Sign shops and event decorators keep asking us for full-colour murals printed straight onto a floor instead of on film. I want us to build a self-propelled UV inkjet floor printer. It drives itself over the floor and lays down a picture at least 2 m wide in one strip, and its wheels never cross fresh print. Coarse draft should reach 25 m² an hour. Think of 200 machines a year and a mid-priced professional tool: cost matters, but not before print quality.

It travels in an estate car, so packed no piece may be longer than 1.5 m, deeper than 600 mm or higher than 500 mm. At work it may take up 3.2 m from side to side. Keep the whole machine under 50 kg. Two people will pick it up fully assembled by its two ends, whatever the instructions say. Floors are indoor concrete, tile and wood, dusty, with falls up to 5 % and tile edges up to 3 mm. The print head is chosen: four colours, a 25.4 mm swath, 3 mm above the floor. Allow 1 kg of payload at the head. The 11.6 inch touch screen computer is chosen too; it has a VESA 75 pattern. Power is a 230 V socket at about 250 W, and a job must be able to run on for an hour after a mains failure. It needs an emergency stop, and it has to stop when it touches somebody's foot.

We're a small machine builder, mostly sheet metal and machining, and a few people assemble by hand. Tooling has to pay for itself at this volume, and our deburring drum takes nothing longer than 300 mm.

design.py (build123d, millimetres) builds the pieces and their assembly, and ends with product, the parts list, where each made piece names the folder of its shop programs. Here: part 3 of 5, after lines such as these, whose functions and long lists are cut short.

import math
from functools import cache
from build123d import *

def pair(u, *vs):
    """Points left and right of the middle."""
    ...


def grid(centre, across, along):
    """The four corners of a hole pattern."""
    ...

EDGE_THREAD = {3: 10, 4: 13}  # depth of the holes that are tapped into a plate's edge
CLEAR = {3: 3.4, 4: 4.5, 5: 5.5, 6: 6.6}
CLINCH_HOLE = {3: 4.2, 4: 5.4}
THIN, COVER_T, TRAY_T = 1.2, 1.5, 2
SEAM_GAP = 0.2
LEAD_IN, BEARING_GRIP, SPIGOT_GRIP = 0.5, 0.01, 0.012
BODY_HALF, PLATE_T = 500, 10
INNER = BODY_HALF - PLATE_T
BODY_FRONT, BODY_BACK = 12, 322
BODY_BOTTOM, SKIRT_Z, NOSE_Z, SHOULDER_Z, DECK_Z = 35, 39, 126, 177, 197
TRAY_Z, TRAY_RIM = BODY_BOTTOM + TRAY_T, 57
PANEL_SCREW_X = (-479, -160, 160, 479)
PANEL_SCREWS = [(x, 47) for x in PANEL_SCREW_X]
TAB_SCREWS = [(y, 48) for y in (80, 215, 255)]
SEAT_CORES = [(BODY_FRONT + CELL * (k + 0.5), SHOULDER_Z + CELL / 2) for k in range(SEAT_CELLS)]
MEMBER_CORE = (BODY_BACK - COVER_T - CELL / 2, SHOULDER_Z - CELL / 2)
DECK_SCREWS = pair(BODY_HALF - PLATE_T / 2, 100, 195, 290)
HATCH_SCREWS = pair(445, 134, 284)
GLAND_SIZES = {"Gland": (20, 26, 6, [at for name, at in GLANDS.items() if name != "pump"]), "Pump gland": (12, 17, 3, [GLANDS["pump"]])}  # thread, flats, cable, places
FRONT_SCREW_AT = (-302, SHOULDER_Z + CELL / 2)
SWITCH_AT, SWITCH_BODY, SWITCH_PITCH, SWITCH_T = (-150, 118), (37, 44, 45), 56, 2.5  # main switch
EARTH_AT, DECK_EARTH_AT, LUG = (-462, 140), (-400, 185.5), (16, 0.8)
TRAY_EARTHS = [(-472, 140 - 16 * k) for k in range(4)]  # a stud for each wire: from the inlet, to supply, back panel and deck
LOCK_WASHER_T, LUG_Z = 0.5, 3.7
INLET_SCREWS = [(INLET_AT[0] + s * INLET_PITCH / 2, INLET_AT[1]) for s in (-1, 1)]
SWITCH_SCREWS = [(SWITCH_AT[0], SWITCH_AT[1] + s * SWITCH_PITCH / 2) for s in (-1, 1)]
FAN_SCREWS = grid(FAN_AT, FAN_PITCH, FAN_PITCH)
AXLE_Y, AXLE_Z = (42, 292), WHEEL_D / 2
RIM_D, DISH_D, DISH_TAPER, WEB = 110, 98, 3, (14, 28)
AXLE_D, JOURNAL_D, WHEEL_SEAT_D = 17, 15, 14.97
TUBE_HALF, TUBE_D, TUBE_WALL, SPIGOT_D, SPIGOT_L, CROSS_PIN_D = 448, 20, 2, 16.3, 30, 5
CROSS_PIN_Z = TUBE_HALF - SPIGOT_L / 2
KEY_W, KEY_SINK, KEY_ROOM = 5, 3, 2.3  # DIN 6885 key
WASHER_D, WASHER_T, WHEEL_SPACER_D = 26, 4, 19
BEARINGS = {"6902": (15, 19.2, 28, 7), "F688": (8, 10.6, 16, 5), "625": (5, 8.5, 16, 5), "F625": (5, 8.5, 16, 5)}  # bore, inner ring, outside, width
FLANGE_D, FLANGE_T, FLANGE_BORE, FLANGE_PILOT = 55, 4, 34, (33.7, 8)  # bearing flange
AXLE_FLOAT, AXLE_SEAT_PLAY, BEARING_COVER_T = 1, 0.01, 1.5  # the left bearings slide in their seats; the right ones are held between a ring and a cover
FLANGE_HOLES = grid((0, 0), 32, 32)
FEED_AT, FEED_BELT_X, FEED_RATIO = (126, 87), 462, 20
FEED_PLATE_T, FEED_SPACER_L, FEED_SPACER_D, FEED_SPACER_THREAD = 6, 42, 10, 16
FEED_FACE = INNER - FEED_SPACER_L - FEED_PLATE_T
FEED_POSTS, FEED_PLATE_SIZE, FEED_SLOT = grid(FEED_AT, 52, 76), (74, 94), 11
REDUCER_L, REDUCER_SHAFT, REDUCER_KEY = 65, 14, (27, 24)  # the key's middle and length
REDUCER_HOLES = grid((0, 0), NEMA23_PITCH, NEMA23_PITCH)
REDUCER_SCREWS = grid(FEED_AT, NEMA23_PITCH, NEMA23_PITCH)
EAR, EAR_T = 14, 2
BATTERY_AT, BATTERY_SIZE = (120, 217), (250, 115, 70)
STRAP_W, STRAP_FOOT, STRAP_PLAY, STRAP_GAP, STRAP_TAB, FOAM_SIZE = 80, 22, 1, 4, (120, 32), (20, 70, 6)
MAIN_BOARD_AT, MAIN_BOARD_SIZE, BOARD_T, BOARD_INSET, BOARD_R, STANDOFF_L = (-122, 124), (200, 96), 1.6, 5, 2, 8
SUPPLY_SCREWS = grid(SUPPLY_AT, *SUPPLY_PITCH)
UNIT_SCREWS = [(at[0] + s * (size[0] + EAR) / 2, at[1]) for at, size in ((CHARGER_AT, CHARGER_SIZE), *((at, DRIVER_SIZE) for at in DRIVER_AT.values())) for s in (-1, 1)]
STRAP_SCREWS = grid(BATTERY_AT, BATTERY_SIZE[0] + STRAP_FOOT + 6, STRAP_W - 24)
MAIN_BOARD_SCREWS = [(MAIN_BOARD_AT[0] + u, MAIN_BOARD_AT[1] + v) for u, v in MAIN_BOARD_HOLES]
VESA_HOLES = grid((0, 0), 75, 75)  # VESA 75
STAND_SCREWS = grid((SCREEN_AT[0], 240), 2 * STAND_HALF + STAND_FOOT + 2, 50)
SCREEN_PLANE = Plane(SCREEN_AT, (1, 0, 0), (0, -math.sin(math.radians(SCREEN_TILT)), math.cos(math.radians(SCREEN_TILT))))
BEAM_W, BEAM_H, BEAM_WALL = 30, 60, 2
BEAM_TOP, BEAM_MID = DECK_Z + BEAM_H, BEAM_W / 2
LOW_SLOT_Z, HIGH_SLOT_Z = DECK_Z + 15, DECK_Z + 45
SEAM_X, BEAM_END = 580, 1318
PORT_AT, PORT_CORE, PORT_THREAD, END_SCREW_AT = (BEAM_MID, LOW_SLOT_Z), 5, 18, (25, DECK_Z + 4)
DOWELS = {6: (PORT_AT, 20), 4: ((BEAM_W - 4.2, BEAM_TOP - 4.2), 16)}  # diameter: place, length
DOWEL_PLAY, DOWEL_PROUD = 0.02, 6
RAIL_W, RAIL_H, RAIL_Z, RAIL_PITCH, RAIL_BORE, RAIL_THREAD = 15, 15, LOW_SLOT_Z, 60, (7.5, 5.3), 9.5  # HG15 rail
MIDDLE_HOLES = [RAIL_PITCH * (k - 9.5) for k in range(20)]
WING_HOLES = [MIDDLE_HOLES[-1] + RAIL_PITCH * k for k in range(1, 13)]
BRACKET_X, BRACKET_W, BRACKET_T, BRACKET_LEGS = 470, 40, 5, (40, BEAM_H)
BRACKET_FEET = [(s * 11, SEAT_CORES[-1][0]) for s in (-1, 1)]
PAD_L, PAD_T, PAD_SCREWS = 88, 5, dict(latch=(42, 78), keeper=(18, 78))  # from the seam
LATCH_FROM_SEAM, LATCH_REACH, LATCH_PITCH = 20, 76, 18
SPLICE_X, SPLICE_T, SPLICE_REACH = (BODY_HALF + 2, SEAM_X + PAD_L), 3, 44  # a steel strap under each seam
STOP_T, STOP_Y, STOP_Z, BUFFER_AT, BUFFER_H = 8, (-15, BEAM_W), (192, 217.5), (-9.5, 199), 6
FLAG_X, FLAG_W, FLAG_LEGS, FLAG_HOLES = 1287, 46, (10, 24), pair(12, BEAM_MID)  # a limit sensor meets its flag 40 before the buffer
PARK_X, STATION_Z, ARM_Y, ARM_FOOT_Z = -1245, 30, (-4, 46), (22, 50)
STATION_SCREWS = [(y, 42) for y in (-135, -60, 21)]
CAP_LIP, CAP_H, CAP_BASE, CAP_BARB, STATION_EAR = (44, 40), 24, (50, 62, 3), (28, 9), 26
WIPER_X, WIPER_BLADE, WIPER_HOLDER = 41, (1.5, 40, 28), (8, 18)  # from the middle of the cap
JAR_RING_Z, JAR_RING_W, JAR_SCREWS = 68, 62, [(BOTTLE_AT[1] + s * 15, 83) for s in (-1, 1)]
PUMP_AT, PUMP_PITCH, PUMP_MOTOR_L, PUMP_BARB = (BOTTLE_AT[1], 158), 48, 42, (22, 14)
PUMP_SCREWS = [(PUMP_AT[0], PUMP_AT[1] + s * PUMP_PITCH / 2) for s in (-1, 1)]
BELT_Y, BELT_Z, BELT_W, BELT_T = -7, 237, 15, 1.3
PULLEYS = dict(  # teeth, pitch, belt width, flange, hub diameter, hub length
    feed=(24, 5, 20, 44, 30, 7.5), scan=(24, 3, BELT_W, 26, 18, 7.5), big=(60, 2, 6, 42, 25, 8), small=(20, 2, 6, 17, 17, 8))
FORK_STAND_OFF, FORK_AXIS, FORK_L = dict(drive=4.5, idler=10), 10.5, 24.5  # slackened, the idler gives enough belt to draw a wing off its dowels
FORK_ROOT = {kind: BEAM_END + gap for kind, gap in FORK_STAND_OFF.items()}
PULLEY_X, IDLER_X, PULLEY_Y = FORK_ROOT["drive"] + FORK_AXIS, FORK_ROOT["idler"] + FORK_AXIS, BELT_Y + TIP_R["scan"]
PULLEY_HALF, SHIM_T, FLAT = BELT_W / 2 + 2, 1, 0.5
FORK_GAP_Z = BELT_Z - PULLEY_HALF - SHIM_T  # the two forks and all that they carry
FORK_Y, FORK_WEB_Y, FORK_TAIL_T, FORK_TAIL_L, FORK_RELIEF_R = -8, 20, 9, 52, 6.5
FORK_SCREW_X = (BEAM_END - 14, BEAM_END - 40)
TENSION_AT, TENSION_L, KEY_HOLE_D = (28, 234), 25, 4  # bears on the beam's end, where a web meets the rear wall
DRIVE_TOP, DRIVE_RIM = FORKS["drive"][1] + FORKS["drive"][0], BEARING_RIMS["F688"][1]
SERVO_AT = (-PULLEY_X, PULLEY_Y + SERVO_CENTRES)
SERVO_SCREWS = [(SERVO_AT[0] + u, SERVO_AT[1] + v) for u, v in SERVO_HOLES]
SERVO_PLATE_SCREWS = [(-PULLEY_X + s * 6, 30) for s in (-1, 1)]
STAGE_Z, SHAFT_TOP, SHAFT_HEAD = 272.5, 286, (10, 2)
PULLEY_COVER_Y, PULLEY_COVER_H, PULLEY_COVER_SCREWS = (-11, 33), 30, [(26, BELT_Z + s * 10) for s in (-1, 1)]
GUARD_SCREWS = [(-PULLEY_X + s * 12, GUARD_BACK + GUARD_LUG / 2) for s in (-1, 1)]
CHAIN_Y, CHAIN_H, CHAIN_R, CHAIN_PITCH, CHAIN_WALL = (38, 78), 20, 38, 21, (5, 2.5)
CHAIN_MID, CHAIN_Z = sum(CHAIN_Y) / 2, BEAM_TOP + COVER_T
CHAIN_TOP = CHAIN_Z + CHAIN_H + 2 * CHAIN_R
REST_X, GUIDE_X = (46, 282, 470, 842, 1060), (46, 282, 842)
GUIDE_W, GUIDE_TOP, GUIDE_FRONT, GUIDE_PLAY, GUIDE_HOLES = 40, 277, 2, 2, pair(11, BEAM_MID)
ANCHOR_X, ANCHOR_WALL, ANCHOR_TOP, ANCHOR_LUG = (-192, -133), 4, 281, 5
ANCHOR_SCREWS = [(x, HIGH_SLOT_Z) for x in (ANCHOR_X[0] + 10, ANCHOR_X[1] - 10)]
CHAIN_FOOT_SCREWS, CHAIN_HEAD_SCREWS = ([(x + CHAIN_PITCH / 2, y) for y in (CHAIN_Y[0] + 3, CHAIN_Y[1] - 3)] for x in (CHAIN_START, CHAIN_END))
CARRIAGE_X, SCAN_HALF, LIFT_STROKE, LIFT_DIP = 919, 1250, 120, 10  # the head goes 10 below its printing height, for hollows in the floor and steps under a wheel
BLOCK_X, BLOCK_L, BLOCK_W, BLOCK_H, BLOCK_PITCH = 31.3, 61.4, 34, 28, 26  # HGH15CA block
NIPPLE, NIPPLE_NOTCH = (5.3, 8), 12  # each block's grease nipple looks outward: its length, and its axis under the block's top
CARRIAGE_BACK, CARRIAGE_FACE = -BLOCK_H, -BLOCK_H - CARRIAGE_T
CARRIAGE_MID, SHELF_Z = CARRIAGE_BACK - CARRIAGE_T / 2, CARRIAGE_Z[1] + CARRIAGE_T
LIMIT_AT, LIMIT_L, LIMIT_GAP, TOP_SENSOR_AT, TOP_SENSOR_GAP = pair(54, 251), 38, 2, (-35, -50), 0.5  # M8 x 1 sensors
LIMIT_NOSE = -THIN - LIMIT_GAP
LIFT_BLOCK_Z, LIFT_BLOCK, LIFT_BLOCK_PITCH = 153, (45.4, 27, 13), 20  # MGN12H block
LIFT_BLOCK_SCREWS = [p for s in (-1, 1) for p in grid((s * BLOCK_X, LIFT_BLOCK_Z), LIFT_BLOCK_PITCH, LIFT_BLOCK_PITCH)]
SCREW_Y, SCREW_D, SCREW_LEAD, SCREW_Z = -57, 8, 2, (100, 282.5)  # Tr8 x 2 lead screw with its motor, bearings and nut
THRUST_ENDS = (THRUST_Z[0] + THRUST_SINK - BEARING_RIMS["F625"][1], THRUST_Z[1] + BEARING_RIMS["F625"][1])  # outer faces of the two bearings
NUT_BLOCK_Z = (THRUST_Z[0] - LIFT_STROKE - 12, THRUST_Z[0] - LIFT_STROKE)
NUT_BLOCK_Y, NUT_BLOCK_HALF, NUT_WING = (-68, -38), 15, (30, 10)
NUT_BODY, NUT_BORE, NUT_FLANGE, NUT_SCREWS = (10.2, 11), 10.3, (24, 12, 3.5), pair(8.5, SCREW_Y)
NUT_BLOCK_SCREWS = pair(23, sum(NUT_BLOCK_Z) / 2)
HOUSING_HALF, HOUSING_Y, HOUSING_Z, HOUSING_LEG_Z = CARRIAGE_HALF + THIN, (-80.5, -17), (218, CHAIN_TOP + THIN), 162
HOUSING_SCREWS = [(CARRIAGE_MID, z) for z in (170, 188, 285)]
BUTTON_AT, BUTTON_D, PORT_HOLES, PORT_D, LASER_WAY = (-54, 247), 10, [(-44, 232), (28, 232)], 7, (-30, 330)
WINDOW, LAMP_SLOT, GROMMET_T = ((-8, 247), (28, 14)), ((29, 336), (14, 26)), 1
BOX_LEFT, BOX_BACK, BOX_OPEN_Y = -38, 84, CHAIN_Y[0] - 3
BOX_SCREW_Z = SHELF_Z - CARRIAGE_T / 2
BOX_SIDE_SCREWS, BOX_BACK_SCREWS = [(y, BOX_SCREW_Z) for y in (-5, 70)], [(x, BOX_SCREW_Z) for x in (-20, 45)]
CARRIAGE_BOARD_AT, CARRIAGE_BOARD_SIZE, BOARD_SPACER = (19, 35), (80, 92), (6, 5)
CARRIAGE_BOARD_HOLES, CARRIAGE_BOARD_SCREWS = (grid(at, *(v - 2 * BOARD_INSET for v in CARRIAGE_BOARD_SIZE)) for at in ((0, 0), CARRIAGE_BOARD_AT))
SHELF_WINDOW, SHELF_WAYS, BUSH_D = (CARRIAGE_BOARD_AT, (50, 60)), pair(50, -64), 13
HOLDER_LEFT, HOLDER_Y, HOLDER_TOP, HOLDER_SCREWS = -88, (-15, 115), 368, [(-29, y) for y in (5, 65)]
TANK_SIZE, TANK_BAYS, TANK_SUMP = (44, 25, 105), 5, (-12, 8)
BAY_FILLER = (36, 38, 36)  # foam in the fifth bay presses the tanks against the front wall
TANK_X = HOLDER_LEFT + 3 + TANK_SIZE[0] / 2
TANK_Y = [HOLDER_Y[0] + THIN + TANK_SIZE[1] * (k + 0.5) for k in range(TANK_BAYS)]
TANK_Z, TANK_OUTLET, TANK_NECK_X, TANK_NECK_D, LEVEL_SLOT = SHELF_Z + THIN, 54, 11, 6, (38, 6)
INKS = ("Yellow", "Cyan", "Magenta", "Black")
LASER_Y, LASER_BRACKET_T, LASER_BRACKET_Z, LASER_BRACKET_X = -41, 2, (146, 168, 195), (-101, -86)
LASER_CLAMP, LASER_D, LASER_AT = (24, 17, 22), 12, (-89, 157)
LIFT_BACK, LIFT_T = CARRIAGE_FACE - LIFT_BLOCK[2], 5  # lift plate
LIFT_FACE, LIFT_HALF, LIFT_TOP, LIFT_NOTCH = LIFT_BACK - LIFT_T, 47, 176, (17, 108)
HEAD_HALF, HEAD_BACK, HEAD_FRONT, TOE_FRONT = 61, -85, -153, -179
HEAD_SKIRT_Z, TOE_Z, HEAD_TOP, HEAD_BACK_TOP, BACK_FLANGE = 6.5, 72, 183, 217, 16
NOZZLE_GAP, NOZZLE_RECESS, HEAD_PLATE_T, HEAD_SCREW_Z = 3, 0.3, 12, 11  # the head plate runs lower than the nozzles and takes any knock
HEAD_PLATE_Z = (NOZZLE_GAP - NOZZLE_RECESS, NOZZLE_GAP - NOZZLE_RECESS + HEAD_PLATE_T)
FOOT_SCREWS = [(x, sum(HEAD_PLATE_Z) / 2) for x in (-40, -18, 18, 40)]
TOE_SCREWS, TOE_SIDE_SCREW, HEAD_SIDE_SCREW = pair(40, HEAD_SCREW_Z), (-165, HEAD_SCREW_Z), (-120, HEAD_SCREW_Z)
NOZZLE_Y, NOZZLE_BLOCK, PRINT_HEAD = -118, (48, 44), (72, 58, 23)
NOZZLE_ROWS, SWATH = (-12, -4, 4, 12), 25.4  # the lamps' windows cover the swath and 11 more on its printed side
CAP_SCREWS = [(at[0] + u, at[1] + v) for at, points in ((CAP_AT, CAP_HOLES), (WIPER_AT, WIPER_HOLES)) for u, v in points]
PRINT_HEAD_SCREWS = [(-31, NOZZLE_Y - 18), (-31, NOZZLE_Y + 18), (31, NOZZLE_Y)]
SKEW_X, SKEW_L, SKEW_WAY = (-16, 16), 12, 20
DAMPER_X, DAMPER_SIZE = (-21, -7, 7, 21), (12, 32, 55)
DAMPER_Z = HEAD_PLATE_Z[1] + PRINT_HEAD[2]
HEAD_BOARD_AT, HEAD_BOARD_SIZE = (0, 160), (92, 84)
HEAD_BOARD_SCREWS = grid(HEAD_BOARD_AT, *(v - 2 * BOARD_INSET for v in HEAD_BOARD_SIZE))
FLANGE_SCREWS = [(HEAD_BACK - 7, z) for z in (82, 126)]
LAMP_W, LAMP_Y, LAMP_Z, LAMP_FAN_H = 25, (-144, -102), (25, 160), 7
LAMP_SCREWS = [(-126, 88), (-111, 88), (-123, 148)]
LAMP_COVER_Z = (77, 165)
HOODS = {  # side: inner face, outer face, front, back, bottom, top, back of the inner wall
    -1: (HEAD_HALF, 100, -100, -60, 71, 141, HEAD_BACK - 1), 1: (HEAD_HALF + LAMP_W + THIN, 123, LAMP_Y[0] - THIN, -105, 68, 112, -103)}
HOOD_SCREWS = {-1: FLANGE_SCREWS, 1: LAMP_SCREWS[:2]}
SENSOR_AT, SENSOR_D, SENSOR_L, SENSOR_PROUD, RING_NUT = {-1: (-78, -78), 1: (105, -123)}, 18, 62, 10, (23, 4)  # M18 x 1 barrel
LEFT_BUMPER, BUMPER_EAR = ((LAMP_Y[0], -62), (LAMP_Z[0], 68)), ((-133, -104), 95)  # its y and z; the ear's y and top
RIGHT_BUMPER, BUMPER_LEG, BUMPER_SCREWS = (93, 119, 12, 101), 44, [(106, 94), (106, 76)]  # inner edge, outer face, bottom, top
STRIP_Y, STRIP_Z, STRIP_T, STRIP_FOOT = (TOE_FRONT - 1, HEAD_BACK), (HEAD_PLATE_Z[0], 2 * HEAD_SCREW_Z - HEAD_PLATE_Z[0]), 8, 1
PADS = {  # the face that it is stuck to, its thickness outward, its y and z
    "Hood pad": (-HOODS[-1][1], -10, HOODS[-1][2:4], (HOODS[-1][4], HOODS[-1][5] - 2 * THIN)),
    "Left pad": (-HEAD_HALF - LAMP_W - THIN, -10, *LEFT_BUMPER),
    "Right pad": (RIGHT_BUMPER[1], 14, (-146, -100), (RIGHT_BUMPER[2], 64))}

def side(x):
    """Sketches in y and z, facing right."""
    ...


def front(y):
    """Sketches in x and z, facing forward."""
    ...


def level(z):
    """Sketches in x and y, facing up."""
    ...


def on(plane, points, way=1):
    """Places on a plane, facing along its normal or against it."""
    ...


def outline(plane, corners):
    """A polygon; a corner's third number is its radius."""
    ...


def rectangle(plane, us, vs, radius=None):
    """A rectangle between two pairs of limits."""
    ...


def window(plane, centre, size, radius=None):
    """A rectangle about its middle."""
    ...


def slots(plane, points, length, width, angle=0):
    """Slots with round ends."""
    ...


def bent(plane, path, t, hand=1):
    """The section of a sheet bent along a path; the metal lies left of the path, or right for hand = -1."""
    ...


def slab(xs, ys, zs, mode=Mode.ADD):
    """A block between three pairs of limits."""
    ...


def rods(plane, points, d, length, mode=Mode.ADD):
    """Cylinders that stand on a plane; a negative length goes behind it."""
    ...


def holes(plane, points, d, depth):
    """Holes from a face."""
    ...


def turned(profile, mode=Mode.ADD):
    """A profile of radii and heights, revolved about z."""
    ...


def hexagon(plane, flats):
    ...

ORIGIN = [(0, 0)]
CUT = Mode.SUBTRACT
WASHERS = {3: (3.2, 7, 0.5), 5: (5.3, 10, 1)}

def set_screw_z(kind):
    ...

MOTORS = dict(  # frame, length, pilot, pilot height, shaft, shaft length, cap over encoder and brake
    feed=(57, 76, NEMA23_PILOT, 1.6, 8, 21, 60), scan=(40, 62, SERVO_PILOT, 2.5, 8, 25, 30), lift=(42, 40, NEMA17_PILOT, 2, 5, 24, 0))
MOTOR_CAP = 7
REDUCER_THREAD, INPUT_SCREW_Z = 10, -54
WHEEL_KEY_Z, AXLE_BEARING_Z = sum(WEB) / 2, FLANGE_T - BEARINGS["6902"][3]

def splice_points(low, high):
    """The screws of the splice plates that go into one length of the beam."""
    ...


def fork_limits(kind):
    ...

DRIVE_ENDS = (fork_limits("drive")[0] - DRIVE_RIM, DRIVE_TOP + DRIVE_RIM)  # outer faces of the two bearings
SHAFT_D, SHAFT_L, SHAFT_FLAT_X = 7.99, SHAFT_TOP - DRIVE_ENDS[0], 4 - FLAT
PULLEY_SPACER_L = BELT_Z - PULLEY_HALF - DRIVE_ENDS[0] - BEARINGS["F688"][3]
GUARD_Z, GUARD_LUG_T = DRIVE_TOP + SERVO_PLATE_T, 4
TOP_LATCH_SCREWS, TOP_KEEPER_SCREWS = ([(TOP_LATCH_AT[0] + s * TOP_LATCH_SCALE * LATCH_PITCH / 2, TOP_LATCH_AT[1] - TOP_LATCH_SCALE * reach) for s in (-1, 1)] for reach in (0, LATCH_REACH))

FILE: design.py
def make_housing():
    """The blue cover over lift motor and screw; the grease nipples and the laser's lead lie in notches that are open behind."""
    (fore, aft), (low, top), x, bend = HOUSING_Y, HOUSING_Z, HOUSING_HALF, 2 * THIN
    with BuildPart() as part:
        extrude(bent(level(low), [(-x, aft), (-x, fore), (x, fore), (x, aft)], THIN), top - bend - low)
        extrude(bent(side(0), [(aft, top), (fore, top), (fore, low)], THIN), x - bend, both=True)
        slab((-x, x), (fore + bend + THIN, aft), (top - THIN, top))
        for s in (-1, 1):
            extrude(outline(side(s * x), [(fore + bend + THIN, HOUSING_LEG_Z, 4), (aft, HOUSING_LEG_Z, 4), (aft, top - THIN - SEAM_GAP), (fore + bend + THIN, top - THIN - SEAM_GAP)]), -s * THIN)
            holes(side(s * x), HOUSING_SCREWS, CLEAR[3], THIN)
            extrude(slots(side(s * x), [(aft, RAIL_Z)], 2 * (aft + BLOCK_H - NIPPLE[1]) + NIPPLE_NOTCH, NIPPLE_NOTCH), -s * THIN, mode=CUT)
        extrude(slots(side(-x), [(aft, LASER_WAY[1])], 2 * (aft - LASER_WAY[0]) + PORT_D, PORT_D), THIN, mode=CUT)
        holes(front(fore), [BUTTON_AT], BUTTON_D + 0.2, THIN)
        holes(front(fore), PORT_HOLES, PORT_D, THIN)
        for centre, size in (WINDOW, LAMP_SLOT):
            extrude(window(front(fore), centre, size, 1.5), -THIN, mode=CUT)
        holes(level(top), TOP_KEEPER_SCREWS, CLINCH_HOLE[3], THIN)
    return part.part


def make_grommet():
    """Lines the slot through which the leads to the head flex."""
    (centre, size), t, face = LAMP_SLOT, GROMMET_T, front(HOUSING_Y[0])
    with BuildPart() as part:
        extrude(window(face, centre, size, 1.5), -THIN)
        for plane in (face, face.offset(-THIN - t)):
            extrude(window(plane, centre, [v + 2 * t for v in size], 2.5), t)
        extrude(window(face, centre, [v - 2 * t for v in size], 1), 3 * t, both=True, mode=CUT)
    return part.part


def make_button():
    r = BUTTON_D / 2
    with BuildPart() as part:
        turned([(0, -16), (r - 1, -16), (r - 1, -9), (r, -9), (r, 0), (r + 1.5, 0), (r + 1.5, 1), (r, 1.8), (r - 1.5, 1.8), (r - 1.5, 1), (0, 1)])
    return part.part


def make_board_box():
    """Covers the carriage board; the chain comes in from the right and is screwed under its top."""
    fore, top, right, bend = HOUSING_Y[1] + SEAM_GAP, HOUSING_Z[1], HOUSING_HALF, 2 * THIN
    aft, low, sill = BOX_BACK + THIN, BOX_SCREW_Z - 5, CHAIN_TOP - CHAIN_H - 2
    with BuildPart() as part:
        extrude(bent(front(aft - bend), [(right - bend, top), (BOX_LEFT, top), (BOX_LEFT, TANK_Z)], THIN), aft - bend - fore)
        extrude(bent(front(BOX_OPEN_Y), [(right, sill), (right, top), (0, top)], THIN), BOX_OPEN_Y - fore)
        extrude(rectangle(side(right), (fore, BOX_BACK - THIN - SEAM_GAP), (low, sill)), -THIN)
        extrude(bent(side(BOX_LEFT + bend), [(aft, low), (aft, top), (0, top)], THIN), right - BOX_LEFT - 2 * bend)
        holes(side(right), BOX_SIDE_SCREWS, CLEAR[3], THIN)
        holes(front(aft), BOX_BACK_SCREWS, CLEAR[3], THIN)
        holes(level(top), [(x - CARRIAGE_X, y) for x, y in CHAIN_HEAD_SCREWS], CLEAR[3], THIN)
        holes(level(top), TOP_LATCH_SCREWS, CLINCH_HOLE[3], THIN)
    return part.part


def make_tank_holder():
    (fore, aft), left, right, bend = HOLDER_Y, HOLDER_LEFT, BOX_LEFT - SEAM_GAP, 2 * THIN
    with BuildPart() as part:
        extrude(bent(side(left + bend), [(fore, HOLDER_TOP), (fore, SHELF_Z), (aft, SHELF_Z), (aft, HOLDER_TOP)], THIN), right - left - bend)
        extrude(bent(front(aft - bend), [(left, HOLDER_TOP), (left, SHELF_Z), (right, SHELF_Z)], THIN), aft - fore - 2 * bend)
        slab((left, left + THIN), (fore + THIN + SEAM_GAP, aft - THIN - SEAM_GAP), (SHELF_Z + bend + THIN, HOLDER_TOP))
        for y, s in ((fore, 1), (aft, -1)):
            slab((left, right), (y, y + s * THIN), (SHELF_Z + bend + THIN, HOLDER_TOP))
        slab((right, HOLDER_SCREWS[0][0] + 6), (HOLDER_SCREWS[0][1] - 8, HOLDER_SCREWS[1][1] + 8), (SHELF_Z, TANK_Z))
        extrude(slots(side(left), [(y, (SHELF_Z + HOLDER_TOP) / 2 + 2) for y in TANK_Y], *LEVEL_SLOT, 90), THIN, mode=CUT)
        holes(level(SHELF_Z), [(TANK_X + TANK_SUMP[0], y) for y in TANK_Y], TANK_SUMP[1] + 0.5, THIN)
        holes(level(SHELF_Z), HOLDER_SCREWS, CLEAR[3], THIN)
    return part.part


@cache
def make_tank():
    """An opaque tank with a locating foot, a dip tube to its outlet and a filler hole."""
    length, width, high = TANK_SIZE
    riser = (length / 2 - 3.5, 0)
    with BuildPart() as part:
        extrude(window(level(0), (0, 0), (length, width), 2.5), high)
        chamfer(part.edges().group_by(Axis.Z)[0], 1)
        rods(level(0), [(TANK_SUMP[0], 0)], TANK_SUMP[1], -3)
        rods(side(length / 2), [(0, TANK_OUTLET)], 4, 3)
        extrude(window(level(1.5), (0, 0), (length - 3, width - 3), 1), high - 3, mode=CUT)
        rods(level(3), [riser], 5, TANK_OUTLET)
        rods(level(3), [riser], 2.5, TANK_OUTLET - 1.5, CUT)
        holes(level(high), [(TANK_NECK_X, 0)], TANK_NECK_D, 1.5)
        holes(side(length / 2), [(0, TANK_OUTLET)], 2.5, 3)
    return part.part


def make_bay_filler():
    """Stuck to the holder's rear wall; the tanks squeeze it by a good quarter."""
    with BuildPart() as part:
        Box(*BAY_FILLER, align=(Align.CENTER, Align.MAX, Align.MAX))
    return part.part


@cache
def make_tank_plug():
    """A vented stopper in the ink's colour, with its tether; the filler hole squeezes it by an eighth."""
    r = TANK_NECK_D / 2
    with BuildPart() as part:
        turned([(0, -4), (r - 0.2, -4), (r + 0.4, -2), (r + 0.4, 0), (5, 0), (5, 2.5), (2, 3), (2, 9), (0, 9)])
        slab((-26, 0), (-1.5, 1.5), (0, 1.2))
        Hole(0.5)
    return part.part


def make_laser_bracket():
    (low, step, top), (tip, waist), x = LASER_BRACKET_Z, LASER_BRACKET_X, -HOUSING_HALF
    with BuildPart() as part:
        extrude(bent(level(HOUSING_LEG_Z), [(waist, LASER_Y), (x, LASER_Y), (x, CARRIAGE_BACK + 4)], LASER_BRACKET_T), top - HOUSING_LEG_Z)
        extrude(outline(front(LASER_Y), [(waist + 12, low, 2), (waist + 12, top), (waist, top), (waist, step, 2), (tip, step, 2), (tip, low, 2)]), -LASER_BRACKET_T)
        holes(side(x), HOUSING_SCREWS[:2], CLEAR[3], LASER_BRACKET_T)
        holes(front(LASER_Y), [LASER_SWIVEL], CLEAR[3], LASER_BRACKET_T)
    return part.part


LASER_SWIVEL = (LASER_AT[0] + 8, LASER_AT[1])
LASER_AXIS, LASER_BORE = (LASER_AT[0] - 3, LASER_Y - 7.5), LASER_D + 0.1
LASER_LOCK = (LASER_AXIS[0], LASER_AT[1])


def make_laser_clamp():
    """Swivels on one screw; a set screw from the front holds the laser."""
    width, deep, high = LASER_CLAMP
    with BuildPart() as part:
        extrude(window(level(LASER_AT[1]), (LASER_AT[0], LASER_Y - deep / 2), (width, deep), 2), high / 2, both=True)
        holes(level(LASER_AT[1]), [LASER_AXIS], LASER_BORE, high)
        holes(front(LASER_Y), [LASER_SWIVEL], 3, EDGE_THREAD[3])
        holes(front(LASER_Y - deep), [LASER_LOCK], 3, deep / 2)
    return part.part


def make_laser():
    r = LASER_D / 2
    with BuildPart() as part:
        turned([(0, -18), (2, -18), (2, -20), (r - 0.5, -20), (r - 0.5, -14), (r - 2, -14), (r - 2, -12), (r, -12), (r, 15), (2, 16), (2, 20), (0, 20)])
    return part.part


# Head

def make_lift_plate():
    """Runs on the two lift blocks and carries the head plate at its foot."""
    (notch, floor), face = LIFT_NOTCH, front(LIFT_BACK)
    half = [(LIFT_HALF, HEAD_PLATE_Z[0], 2), (LIFT_HALF, LIFT_TOP, 2), (notch, LIFT_TOP, 2), (notch, floor, 4)]
    with BuildPart() as part:
        extrude(outline(face, half + [(-x, *rest) for x, *rest in half[::-1]]), LIFT_T)
        for points, d in ((LIFT_BLOCK_SCREWS, CLEAR[3]), (FOOT_SCREWS, CLEAR[4]), (NUT_BLOCK_SCREWS, 4)):
            holes(face, points, d, LIFT_T)
    return part.part


def make_nut_block():
    """Joins the lead nut to the lift plate, and meets the stop at each end of the stroke."""
    (fore, aft), (low, high), (wing, thick), x = NUT_BLOCK_Y, NUT_BLOCK_Z, NUT_WING, NUT_BLOCK_HALF
    half = [(x, fore, 2), (x + 2, LIFT_FACE - thick, 3.5), (wing, LIFT_FACE - thick, 1), (wing, LIFT_FACE), (x - 2, LIFT_FACE, 3.5), (x - 2, aft, 2)]
    with BuildPart() as part:
        extrude(outline(level(low), half + [(-u, *rest) for u, *rest in half[::-1]]), high - low)
        holes(level(low), [(0, SCREW_Y)], NUT_BORE, high - low)
        holes(level(low), NUT_SCREWS, 3, high - low)
        holes(front(LIFT_FACE), NUT_BLOCK_SCREWS, CLEAR[4], thick)
    return part.part


SKEW_TIP, SKEW_SCREWS = NOZZLE_Y - NOZZLE_BLOCK[1] / 2, [(x, sum(HEAD_PLATE_Z) / 2) for x in SKEW_X]


def make_head_plate():
    """The print head looks through its window; two set screws from the front turn it square. The wiper stands in the slot while the head is capped."""
    (low, high), x, fore = HEAD_PLATE_Z, HEAD_HALF - THIN, TOE_FRONT + THIN
    half = [(x, fore, 2), (x, HEAD_BACK), (LIFT_HALF, HEAD_BACK + 12, 6), (LIFT_HALF, LIFT_FACE), (7, LIFT_FACE), (7, SCREW_Y - 8, 5)]
    with BuildPart() as part:
        extrude(outline(level(low), half + [(-u, *rest) for u, *rest in half[::-1]]), high - low)
        extrude(window(level(low), (0, NOZZLE_Y), [v + 1 for v in NOZZLE_BLOCK], 3.5), high - low, mode=CUT)
        extrude(slots(level(low), [(WIPER_X, NOZZLE_Y)], WIPER_BLADE[1] + 10, WIPER_HOLDER[0] + 1, 90), high - low, mode=CUT)
        holes(level(high), PRINT_HEAD_SCREWS, 3, high - low)
        holes(front(LIFT_FACE), FOOT_SCREWS, 4, EDGE_THREAD[4] + 2)
        holes(front(fore), TOE_SCREWS, 3, EDGE_THREAD[3])
        holes(front(fore), SKEW_SCREWS, 4, SKEW_TIP - fore)
        holes(front(fore), SKEW_SCREWS, CLEAR[4], SKEW_WAY)
        for s in (-1, 1):
            holes(side(s * x), [TOE_SIDE_SCREW, HEAD_SIDE_SCREW], 3, EDGE_THREAD[3])
    return part.part


def make_head_box():
    """Front and sides; it is open at the top for the tubes."""
    x, bend = HEAD_HALF, 2 * THIN
    with BuildPart() as part:
        extrude(bent(level(TOE_Z + SEAM_GAP), [(-x, HEAD_BACK), (-x, HEAD_FRONT), (x, HEAD_FRONT), (x, HEAD_BACK)], THIN), HEAD_TOP - TOE_Z - SEAM_GAP)
        for s in (-1, 1):
            slab((s * x, s * (x - THIN)), (HEAD_FRONT + bend + THIN, HEAD_BACK), (HEAD_SKIRT_Z, HEAD_TOP))
            holes(side(s * x), [HEAD_SIDE_SCREW, *FLANGE_SCREWS], CLEAR[3], THIN)
            holes(side(s * x), LAMP_SCREWS, CLINCH_HOLE[3], THIN)
    return part.part


def make_toe_cover():
    x, bend, aft = HEAD_HALF, 2 * THIN, HEAD_FRONT + 3 * THIN - SEAM_GAP
    with BuildPart() as part:
        extrude(bent(level(HEAD_SKIRT_Z), [(-x, aft), (-x, TOE_FRONT), (x, TOE_FRONT), (x, aft)], THIN), TOE_Z - bend - HEAD_SKIRT_Z)
        extrude(bent(side(0), [(aft, TOE_Z), (TOE_FRONT, TOE_Z), (TOE_FRONT, HEAD_SKIRT_Z)], THIN), x - bend, both=True)
        slab((-x, x), (TOE_FRONT + bend + THIN, aft), (TOE_Z - THIN, TOE_Z))
        for s in (-1, 1):
            slab((s * x, s * (x - THIN)), (TOE_FRONT + bend + THIN, aft), (HEAD_SKIRT_Z, TOE_Z - THIN - SEAM_GAP))
            holes(side(s * x), [TOE_SIDE_SCREW], CLEAR[3], THIN)
        holes(front(TOE_FRONT), TOE_SCREWS, CLEAR[3], THIN)
    return part.part


def make_head_back():
    """Closes the head box behind and carries the firing board."""
    x, low = HEAD_HALF - THIN, HEAD_PLATE_Z[1]
    with BuildPart() as part:
        extrude(bent(level(low), [(x, HEAD_BACK - BACK_FLANGE), (x, HEAD_BACK), (-x, HEAD_BACK), (-x, HEAD_BACK - BACK_FLANGE)], THIN), HEAD_TOP - low)
        extrude(outline(front(HEAD_BACK), [(3 * THIN - x, low), (x - 3 * THIN, low), (x - 3 * THIN, HEAD_BACK_TOP, 3), (3 * THIN - x, HEAD_BACK_TOP, 3)]), THIN)
        holes(front(HEAD_BACK), HEAD_BOARD_SCREWS, CLINCH_HOLE[3], THIN)
        for s in (-1, 1):
            holes(side(s * x), FLANGE_SCREWS, CLINCH_HOLE[3], THIN)
    return part.part

def make_print_head():
    length, width, high = PRINT_HEAD
    with BuildPart() as part:
        extrude(window(level(0), (0, 0), NOZZLE_BLOCK, 3.5), NOZZLE_GAP - HEAD_PLATE_Z[1])
        extrude(window(level(0), (0, 0), (length, width), 3), 4)
        extrude(window(level(0), (0, 0), (length - 18, width - 8), 2), high)
        rods(level(high), [(x, 0) for x in DAMPER_X], 3, 8)
        extrude(slots(level(NOZZLE_GAP - HEAD_PLATE_Z[1]), [(x, 0) for x in NOZZLE_ROWS], SWATH, 1, 90), 0.1, mode=CUT)
        holes(level(0), [(x, y - NOZZLE_Y) for x, y in PRINT_HEAD_SCREWS], CLEAR[4], 4)
    return part.part


@cache
def make_damper():
    width, deep, high = DAMPER_SIZE
    with BuildPart() as part:
        extrude(window(level(0), (0, 0), (width, deep), 1.5), high)
        rods(level(high), ORIGIN, 6, 8)
        holes(level(0), ORIGIN, 3, 9)
        for s in (-1, 1):
            holes(side(s * width / 2), [(0, 0.6 * high)], 24, 1)
    return part.part


def make_firing_board():
    """With its drive stage under a heat sink, two flat-cable sockets and a terminal."""
    width, high = HEAD_BOARD_SIZE
    with BuildPart() as part:
        extrude(window(level(0), (0, 0), HEAD_BOARD_SIZE, 2), BOARD_T)
        holes(level(0), grid((0, 0), *(v - 2 * BOARD_INSET for v in HEAD_BOARD_SIZE)), 3.2, BOARD_T)
        for centre, size, tall in (((-20, 0), (30, 30), 9), ((18, 0), (16, 16), 3), ((-17, 6 - high / 2), (28, 6), 4), ((17, 6 - high / 2), (28, 6), 4), ((5, high / 2 - 12), (20, 9), 11), ((-20, high / 2 - 12), (16, 16), 13)):
            extrude(window(level(0), centre, size), tall)
    return part.part


@cache
def make_lamp():
    """A UV LED lamp: quartz window below, ribbed heat sink above."""
    (fore, aft), (low, top) = LAMP_Y, LAMP_Z
    with BuildPart() as part:
        extrude(rectangle(level(low), (-LAMP_W / 2, LAMP_W / 2), LAMP_Y, 1.5), top - low)
        extrude(window(level(low), (0, (fore + aft) / 2), (LAMP_W - 8, aft - fore - 4), 1), 1, mode=CUT)
        rods(front(fore), [(7, low + 12)], 5, 1)
        extrude(hexagon(front(fore - 1).shift_origin((7, fore - 1, low + 12)), 2), -1, mode=CUT)
        for x in (-7, 0, 7):
            slab((x - 2, x + 2), (fore + 4, aft), (low + 14, low + 44), CUT)
        holes(side(0), LAMP_SCREWS, CLEAR[3], LAMP_W)
    return part.part


@cache
def make_lamp_fan():
    with BuildPart() as part:
        extrude(rectangle(level(LAMP_Z[1]), (-LAMP_W / 2, LAMP_W / 2), LAMP_Y, 1.5), LAMP_FAN_H)
        holes(level(LAMP_Z[1] + LAMP_FAN_H), [(0, LAMP_Y[0] + 14)], 22, 4)
        rods(level(LAMP_Z[1]), [(0, LAMP_Y[0] + 14)], 11, LAMP_FAN_H - 1)
    return part.part


def make_lamp_cover():
    x, y = HEAD_HALF + LAMP_W + THIN, LAMP_Y[0] - THIN
    with BuildPart() as part:
        extrude(bent(level(LAMP_COVER_Z[0]), [(HEAD_HALF + LEAD_IN, y), (x, y), (x, LAMP_Y[1])], THIN), LAMP_COVER_Z[1] - LAMP_COVER_Z[0])
        holes(side(x), LAMP_SCREWS, CLEAR[3], THIN)
    return part.part


def make_hood(s):
    """Shields a height sensor, which hangs in its top."""
    inner, outer, fore, aft, low, top, short = HOODS[s]
    bend = 2 * THIN
    with BuildPart() as part:
        extrude(bent(level(low), [(s * inner, short), (s * inner, fore), (s * outer, fore), (s * outer, aft)], THIN, s), top - bend - low)
        extrude(bent(side(s * (inner + bend + 1.6)), [(aft, top), (fore, top), (fore, low)], THIN), s * (outer - inner - 2 * bend - 1.6))
        holes(level(top), [SENSOR_AT[s]], SENSOR_D + 0.4, THIN)
        holes(side(s * inner), HOOD_SCREWS[s], CLEAR[3], THIN)
        holes(side(s * outer), HOOD_SCREWS[s], 6, THIN)
        if s > 0:
            holes(front(fore), BUMPER_SCREWS, CLEAR[3], THIN)
    return part.part


def make_left_hood():
    return make_hood(-1)


def make_right_hood():
    return make_hood(1)


def make_left_bumper():
    """Hangs on the left lamp's screws and carries a pad before the lamp."""
    ((fore, aft), (low, top)), ((ear_fore, ear_aft), ear_top), face = LEFT_BUMPER, BUMPER_EAR, side(-HEAD_HALF - LAMP_W)
    with BuildPart() as part:
        extrude(outline(face, [(fore, low, 2), (aft, low, 2), (aft, top, 2), (ear_aft, top, 2), (ear_aft, ear_top, 4), (ear_fore, ear_top, 4), (ear_fore, top, 2), (fore, top, 2)]), -THIN)
        holes(face, HOOD_SCREWS[1], CLEAR[3], THIN)
    return part.part


def make_right_bumper():
    """Hangs from the hood and carries a pad before lamp and hood."""
    inner, outer, low, top = RIGHT_BUMPER
    y = HOODS[1][2] + THIN
    with BuildPart() as part:
        extrude(bent(level(low), [(inner, y), (outer, y), (outer, y + BUMPER_LEG)], THIN), top - low)
        holes(front(y), BUMPER_SCREWS, CLINCH_HOLE[3], THIN)
    return part.part


@cache
def make_collision_strip():
    """The two side screws of the head pass through its foot; turned over, it fits the other flank too."""
    mid = sum(STRIP_Z) / 2
    with BuildPart() as part:
        extrude(rectangle(side(0), STRIP_Y, [z - mid for z in STRIP_Z], 1), STRIP_T)
        for y, z in (TOE_SIDE_SCREW, HEAD_SIDE_SCREW):
            with Locations(*on(side(STRIP_T), [(y, z - mid)])):
                CounterBoreHole(CLEAR[3] / 2, 3.1, STRIP_T - STRIP_FOOT, STRIP_T)
    return part.part


def make_switch_pad(name):
    face, thick, ys, zs = PADS[name]
    with BuildPart() as part:
        extrude(rectangle(side(face), ys, zs, 2), thick)
        if name == "Hood pad":
            holes(side(face), HOOD_SCREWS[-1], 6, abs(thick))
    return part.part


# Places

X, Y, Z = Vector(1, 0, 0), Vector(0, 1, 0), Vector(0, 0, 1)
HERE, CARRIAGE = Location(), Pos(CARRIAGE_X, 0, 0)
SIDES = (-1, 1)


def facing(origin, z_dir, x_dir):
    return Plane(origin, x_dir, z_dir).location


def carried(places):
    return [CARRIAGE * place for place in places]


def both(plane_of, points, way=1):
    """Places on a left and a right face, facing outward or inward."""
    return [place for s in SIDES for place in on(plane_of(s), points, s * way)]


def back_to_back(axis, ends):
    """Two flanged bearings, flanges outward."""
    return [axis * Pos(0, 0, ends[0]), axis * Pos(0, 0, ends[1]) * Rot(180, 0, 0)]


def set_screw(pulley, kind, reach):
    return pulley * Pos(reach, 0, set_screw_z(kind)) * Rot(0, 90, 0)


AXLES = [facing((0, y, AXLE_Z), X, Z) for y in AXLE_Y]
WHEELS = [facing((s * BODY_HALF, y, AXLE_Z), s * X, Z) for y in AXLE_Y for s in SIDES]
STUBS = [wheel * Pos(0, 0, -BODY_HALF) for wheel in WHEELS]
REDUCER = facing((FEED_FACE, *FEED_AT), X, Y)
FEED_MOTOR = REDUCER * Pos(0, 0, -REDUCER_L)
AXLE_PULLEY, FEED_PULLEY = AXLES[0] * Pos(0, 0, FEED_BELT_X), REDUCER * Pos(0, 0, FEED_BELT_X - FEED_FACE)
FEED_SPAN = Vector(0, FEED_AT[0] - AXLE_Y[0], FEED_AT[1] - AXLE_Z)
DRIVE, IDLER, SERVO = (Pos(*at) * Rot(0, 0, -90) for at in ((-PULLEY_X, PULLEY_Y), (IDLER_X, PULLEY_Y), SERVO_AT))
SCAN_PULLEY, BIG_PULLEY, SMALL_PULLEY = DRIVE * Pos(0, 0, BELT_Z), DRIVE * Pos(0, 0, STAGE_Z), SERVO * Pos(0, 0, STAGE_Z)
LATCHES = [facing((s * (SEAM_X - LATCH_FROM_SEAM), BEAM_MID, BEAM_TOP + PAD_T), Z, s * X) for s in SIDES]
RAIL_FACE = facing((0, 0, RAIL_Z), -Y, X)
LIFT_AXIS = CARRIAGE * Pos(0, SCREW_Y)
LIFT_MOTOR = LIFT_AXIS * facing((0, 0, SHELF_Z), -Z, -X)
BACK, BACK_INSIDE = front(BODY_BACK), front(BODY_BACK - COVER_T)
EARTH_STUDS = [facing((EARTH_AT[0], BODY_BACK - COVER_T, EARTH_AT[1]), -Y, -Z), facing((DECK_EARTH_AT[0], BODY_BACK - COVER_T, DECK_EARTH_AT[1]), -Y, -X),
               *(facing((*at, TRAY_Z), Z, X) for at in TRAY_EARTHS)]
FIXED_SIDE = WHEELS[1::2]
PUMP = facing((-BEAM_END - STOP_T, *PUMP_AT), -X, Z)
TRAY, HATCH = level(TRAY_Z), level(DECK_Z + COVER_T)
CARRIAGE_BOARD_Z, MAIN_BOARD_Z = SHELF_Z + BOARD_SPACER[1], BODY_BOTTOM + STANDOFF_L
TANKS = carried(on(level(TANK_Z), [(TANK_X, y) for y in TANK_Y[:len(INKS)]]))
TANK_PLUGS = [tank * Pos(TANK_NECK_X, 0, TANK_SIZE[2]) for tank in TANKS]
LAMPS = [CARRIAGE * Pos(s * (HEAD_HALF + LAMP_W / 2), 0) for s in SIDES]
HOOD_TOPS = [CARRIAGE * Pos(*SENSOR_AT[s], HOODS[s][5]) for s in SIDES]
PAD_POINTS = [(s * (SEAM_X + way * x), BEAM_MID) for s in SIDES for way, kind in ((-1, "latch"), (1, "keeper")) for x in PAD_SCREWS[kind]]
FLAG_POINTS = [(s * FLAG_X + u, y) for s in SIDES for u, y in FLAG_HOLES]
BRACKET_POINTS = pair(BRACKET_X, LOW_SLOT_Z, HIGH_SLOT_Z)
FORK_POINTS = [(s * x, HIGH_SLOT_Z) for s in SIDES for x in FORK_SCREW_X]
SEAT_POINTS = [(s * BRACKET_X + u, y) for s in SIDES for u, y in BRACKET_FEET]
MEMBER_POINTS = [(x, MEMBER_CORE[1]) for x in PANEL_SCREW_X]


def guide_points(xs):
    return [(x + u, y) for x in xs for u, y in GUIDE_HOLES]


PLACES = {
    "Axle tube": AXLES, "Stub axle": [STUBS[k] for k in (0, 2, 3)],
    "Wheel hub": WHEELS, "Tread": WHEELS, "Bearing flange": WHEELS,
    "Bearing cover": FIXED_SIDE, "Support ring": [wheel * Pos(0, 0, AXLE_BEARING_Z - AXLE_FLOAT) for wheel in FIXED_SIDE],
    "Wheel spacer": [wheel * Pos(0, 0, FLANGE_T) for wheel in WHEELS],
    "Axle washer": [wheel * Pos(0, 0, WEB[1]) for wheel in WHEELS],
    "Wheel key": [wheel * Pos(JOURNAL_D / 2 - KEY_SINK, 0, WHEEL_KEY_Z) * Rot(0, 90, 0) for wheel in WHEELS],
    **dict.fromkeys(("Axle inner ring", "Axle outer ring"), [wheel * Pos(0, 0, AXLE_BEARING_Z) for wheel in WHEELS]),
    "Feed spacer": on(side(INNER), FEED_POSTS, -1),
    "Battery pad": on(TRAY.offset(BATTERY_SIZE[2] + STRAP_GAP), grid(BATTERY_AT, BATTERY_SIZE[0] - 30, 0)[::2]),
    "Lock washer": EARTH_STUDS, "Earth lug": [stud * Pos(0, 0, LUG_Z) for stud in EARTH_STUDS],
    **{name: on(level(DECK_Z - COVER_T), points, -1) for name, (*_, points) in GLAND_SIZES.items()},
    **{f"{name} nut": on(level(DECK_Z), points) for name, (*_, points) in GLAND_SIZES.items()},
    "Pulley cover": [Pos(-FORK_ROOT["drive"], 0, 2 * BELT_Z) * Rot(0, 180, 0), Pos(FORK_ROOT["idler"], 0)],
    "Cable bush": carried(on(level(SHELF_Z), SHELF_WAYS)),
    "Beam bracket": [Pos(s * BRACKET_X, 0) for s in SIDES],
    "Latch pad": [facing((s * SEAM_X, BEAM_MID, BEAM_TOP), Z, -s * X) for s in SIDES],
    "Keeper pad": [facing((s * SEAM_X, BEAM_MID, BEAM_TOP), Z, s * X) for s in SIDES],
    "Splice plate": [Pos(0, 0, DECK_Z - SPLICE_T / 2) * Rot(0, turn, 0) for turn in (180, 0)],
    "Latch": LATCHES, "Latch grip": LATCHES, "Keeper": LATCHES,
    "Limit flag": [Pos(s * FLAG_X, 0) for s in SIDES],
    "Wing rail": [RAIL_FACE * Rot(0, 0, turn) for turn in (180, 0)],
    "Slot nut": on(level(BEAM_TOP), PAD_POINTS + FLAG_POINTS + guide_points(REST_X)) + on(front(BEAM_W), BRACKET_POINTS + FORK_POINTS + ANCHOR_SCREWS, -1),
    "Seat nut": on(level(DECK_Z), SEAT_POINTS) + on(front(BODY_FRONT), [FRONT_SCREW_AT]), "Member nut": on(BACK_INSIDE, MEMBER_POINTS, -1),
    "Chain rest": [Pos(x, 0) for x in REST_X], "Chain guide": [Pos(x, 0) for x in GUIDE_X],
    **dict.fromkeys(("Drive inner ring", "Drive outer ring"), back_to_back(DRIVE, DRIVE_ENDS)),
    **dict.fromkeys(("Idler inner ring", "Idler outer ring"), [IDLER * Pos(0, 0, z) for z in (BELT_Z - PULLEY_HALF, BELT_Z + PULLEY_HALF - BEARINGS["625"][3])]),
    "Pulley spacer": [SCAN_PULLEY * Pos(0, 0, z) for z in (-PULLEY_HALF - PULLEY_SPACER_L, PULLEY_HALF + PULLEYS["scan"][5])],
    "Idler shim": [IDLER * Pos(0, 0, z) for z in (FORK_GAP_Z, BELT_Z + PULLEY_HALF)],
    "Scan block": [CARRIAGE * Pos(s * BLOCK_X, 0) * RAIL_FACE * Rot(0, 0, 90 - 90 * s) for s in SIDES],
    "Lift rail": carried(facing((s * BLOCK_X, CARRIAGE_FACE, 0), -Y, Z) for s in SIDES),
    "Lift block": carried(facing((s * BLOCK_X, CARRIAGE_FACE, LIFT_BLOCK_Z), -Y, Z) for s in SIDES),
    **dict.fromkeys(("Thrust inner ring", "Thrust outer ring"), back_to_back(LIFT_AXIS, THRUST_ENDS)),
    "Limit sensor": carried(on(front(LIMIT_NOSE), LIMIT_AT)),
    "Board spacer": carried(on(level(SHELF_Z), CARRIAGE_BOARD_SCREWS)),
    "Ink tank": TANKS,
    "Damper": carried(on(level(DAMPER_Z), [(x, NOZZLE_Y) for x in DAMPER_X])),
    "Lamp fan": LAMPS,
    "Height sensor": [top * Pos(0, 0, SENSOR_PROUD - SENSOR_L) for top in HOOD_TOPS],
    "Sensor nut": [top * Pos(0, 0, z) for z in (0, -THIN - RING_NUT[1]) for top in HOOD_TOPS],
    "Collision strip": carried(Pos(s * HEAD_HALF, 0, HEAD_SCREW_Z) * Rot(0, 90 - 90 * s, 0) for s in SIDES),
}

FIXINGS = {  # name: standard, places, and for what is pressed or stuck on, its host
    "Tray nut": ("CLINCH M4", on(front(BODY_FRONT + COVER_T + TRAY_T), PANEL_SCREWS, -1) + on(front(BODY_BACK - COVER_T - TRAY_T), PANEL_SCREWS)
                 + on(level(BODY_BOTTOM), UNIT_SCREWS + STRAP_SCREWS, -1), "Tray"),
    "Tray standoff": ("STANDOFF M3x8", on(level(BODY_BOTTOM), MAIN_BOARD_SCREWS), "Tray"),
    "Tab screw": ("ISO4762 M4x10", both(lambda s: side(s * (INNER - TRAY_T)), TAB_SCREWS, -1)),
    "Frame screw": ("ISO7380 M5x20", both(lambda s: side(s * BODY_HALF), [*SEAT_CORES, MEMBER_CORE]) + on(side(BODY_HALF), FEED_POSTS)),
    "Cross pin": (f"ISO8752 {CROSS_PIN_D}x{TUBE_D}", [stub * on(side(-TUBE_D / 2), [(0, CROSS_PIN_Z)])[0] for stub in STUBS]),
    "Flange screw": ("ISO7380 M4x12", [wheel * place for wheel in WHEELS for place in on(level(FLANGE_T + BEARING_COVER_T * (wheel in FIXED_SIDE)), FLANGE_HOLES)]),
    "Wheel screw": ("ISO4762 M6x16", [place * Pos(0, 0, WASHER_T) for place in PLACES["Axle washer"]]),
    "Axle set screw": ("ISO4026 M4x4", [set_screw(AXLE_PULLEY, "feed", AXLE_D / 2 - KEY_SINK + KEY_W + 4)]),
    "Feed set screw": ("ISO4026 M4x6", [set_screw(FEED_PULLEY, "feed", REDUCER_SHAFT / 2 - KEY_SINK + KEY_W + 6)]),
    "Input set screw": ("ISO4026 M4x5", [REDUCER * on(side(MOTORS["feed"][4] / 2 + 5), [(0, INPUT_SCREW_Z)])[0]]),
    "Feed motor screw": ("ISO4762 M4x14", [FEED_MOTOR * place for place in on(level(-MOTOR_CAP), REDUCER_HOLES, -1)]),
    "Reducer screw": ("ISO7380 M5x12", on(side(FEED_FACE + FEED_PLATE_T), REDUCER_SCREWS)),
    "Feed plate screw": ("ISO7380 M5x16", on(side(FEED_FACE), FEED_POSTS, -1)),
    "Supply screw": ("ISO7380 M4x6", on(level(BODY_BOTTOM), SUPPLY_SCREWS, -1)),
    "Unit screw": ("ISO7380 M4x8", on(TRAY.offset(EAR_T), UNIT_SCREWS) + on(TRAY.offset(COVER_T), STRAP_SCREWS)),
    "Main board screw": ("ISO7380 M3x6", on(level(MAIN_BOARD_Z + BOARD_T), MAIN_BOARD_SCREWS)),
    "Inlet nut": ("CLINCH M3", on(BACK_INSIDE, INLET_SCREWS + SWITCH_SCREWS), "Back panel"),
    "Inlet screw": ("ISO7380 M3x8", on(BACK.offset(-2.5), INLET_SCREWS, -1)),
    "Switch screw": ("ISO7380 M3x8", on(BACK.offset(-SWITCH_T), SWITCH_SCREWS, -1)),
    "Fan screw": ("ISO7380 M4x20", on(BACK, FAN_SCREWS, -1)),
    "Fan nut": ("ISO4032 M4", on(BACK_INSIDE.offset(15), FAN_SCREWS)),
    "Earth stud": ("ISO7380 M4x12", on(BACK, [EARTH_AT, DECK_EARTH_AT], -1) + on(level(BODY_BOTTOM), TRAY_EARTHS, -1)),
    "Earth nut": ("ISO4032 M4", [stud * Pos(0, 0, z) for stud in EARTH_STUDS for z in (LOCK_WASHER_T, LUG_Z + LUG[1])]),
    "Panel screw": ("ISO7380 M4x8", on(front(BODY_FRONT), PANEL_SCREWS) + on(BACK.offset(-COVER_T), PANEL_SCREWS, -1)),
    "Member washer": ("ISO7089 M5", on(BACK, MEMBER_POINTS, -1)),
    "Member screw": ("ISO7380 M5x8", on(BACK.offset(-WASHERS[5][2]), MEMBER_POINTS, -1)),
    "Deck nut": ("CLINCH M4", on(level(DECK_Z - COVER_T), HATCH_SCREWS, -1), "Deck"),
    "Front washer": ("ISO7089 M5", on(front(BODY_FRONT), [FRONT_SCREW_AT])),
    "Front screw": ("ISO7380 M5x6", on(front(BODY_FRONT - WASHERS[5][2]), [FRONT_SCREW_AT])),
    "Deck screw": ("ISO7380 M4x10", on(level(SHOULDER_Z + COVER_T), DECK_SCREWS)),
    "Stand nut": ("CLINCH M4", on(HATCH.offset(COVER_T), STAND_SCREWS), "Screen stand"),
    "Screen screw": ("ISO7380 M4x6", on(SCREEN_PLANE.offset(-COVER_T), VESA_HOLES, -1)),
    "Stand screw": ("ISO7380 M4x8", on(level(DECK_Z), STAND_SCREWS, -1)),
    "Hatch screw": ("ISO7380 M4x8", on(HATCH, HATCH_SCREWS)),
    "Seat screw": ("ISO7380 M5x10", on(level(DECK_Z + BRACKET_T), SEAT_POINTS)),
    "Bracket screw": ("ISO7380 M5x12", on(front(BEAM_W + BRACKET_T), BRACKET_POINTS, -1)),
    **{name: (f"ISO2338 {d}x{DOWELS[d][1]}", both(lambda s: side(s * (SEAM_X + DOWEL_PROUD - DOWELS[d][1])), [DOWELS[d][0]]), "Middle beam") for name, d in (("Seam dowel", 6), ("Corner dowel", 4))},
    # at 9 N m two screws grip a splice plate with 3 kN, which is 185 N m; carried by its ends, the machine puts 140 N m on a seam
    "Splice screw": ("ISO7380 M6x12", on(level(DECK_Z - SPLICE_T), splice_points(-BEAM_END, BEAM_END), -1)),
    "Pad screw": ("ISO7380 M5x12", on(level(BEAM_TOP + PAD_T), PAD_POINTS)),
    "Latch screw": ("ISO7380 M4x6", [latch * place for latch in LATCHES for place in on(level(1.5), grid((LATCH_REACH / 2, 0), LATCH_REACH, LATCH_PITCH))]),
    "Rail screw": ("ISO4762 M4x16", on(front(RAIL_BORE[1] - RAIL_H), [(x, RAIL_Z) for x in sorted(MIDDLE_HOLES + [s * x for s in SIDES for x in WING_HOLES])])),
    "Stop screw": ("ISO7380 M6x20", both(lambda s: side(s * (BEAM_END + STOP_T)), [PORT_AT])),
    "End screw": ("ISO7380 M4x16", both(lambda s: side(s * (BEAM_END + STOP_T)), [END_SCREW_AT])),
    "Buffer": (f"FOOT 10x{BUFFER_H}", both(lambda s: side(s * BEAM_END), [BUFFER_AT])),
    "Flag screw": ("ISO7380 M5x8", on(level(BEAM_TOP + THIN), FLAG_POINTS)),
    "Station screw": ("ISO7380 M4x10", on(side(TRAY_T - BEAM_END), STATION_SCREWS + JAR_SCREWS)),
    "Cap nut": ("CLINCH M3", on(level(STATION_Z - TRAY_T), CAP_SCREWS, -1), "Service bracket"),
    "Cap screw": ("ISO7380 M3x8", on(level(STATION_Z + CAP_BASE[2]), CAP_SCREWS)),
    "Pump screw": ("ISO7380 M3x10", on(side(-BEAM_END - STOP_T - 2.5), PUMP_SCREWS, -1)),
    "Fork screw": ("ISO4762 M5x16", on(front(BEAM_W + FORK_TAIL_T), FORK_POINTS, -1)),
    "Pulley cover screw": ("ISO7380 M3x8", [cover * place for cover in PLACES["Pulley cover"] for place in on(side(FORK_L + THIN), PULLEY_COVER_SCREWS)]),
    "Tension screw": (f"ISO4026 M5x{TENSION_L}", on(side(BEAM_END + TENSION_L), [TENSION_AT])),
    "Idler clip": ("DIN6799 4", [IDLER * Pos(0, 0, fork_limits("idler")[0] - 0.72)]),
    "Drive set screw": ("ISO4026 M4x5", [set_screw(place, kind, SHAFT_FLAT_X + 5) for place, kind in ((SCAN_PULLEY, "scan"), (BIG_PULLEY, "big"), (SMALL_PULLEY, "small"))]),
    "Servo screw": ("ISO4762 M4x16", on(level(DRIVE_TOP - MOTOR_CAP), SERVO_SCREWS, -1)),
    "Servo nut": ("ISO10511 M4", on(level(GUARD_Z), SERVO_SCREWS)),
    "Servo plate screw": ("ISO7380 M4x12", on(level(GUARD_Z), SERVO_PLATE_SCREWS)),
    "Guard screw": ("ISO7380 M3x8", on(level(GUARD_Z + GUARD_LUG_T), GUARD_SCREWS)),
    "Guide screw": ("ISO7380 M5x10", on(level(CHAIN_Z + COVER_T), guide_points(GUIDE_X))),
    "Rest screw": ("ISO7380 M5x8", on(level(CHAIN_Z), guide_points(x for x in REST_X if x not in GUIDE_X))),
    "Anchor screw": ("ISO7380 M5x12", on(front(BEAM_W + ANCHOR_LUG), ANCHOR_SCREWS, -1)),
    "Chain foot screw": ("ISO7380 M3x10", on(level(CHAIN_Z - ANCHOR_WALL), CHAIN_FOOT_SCREWS, -1)),
}
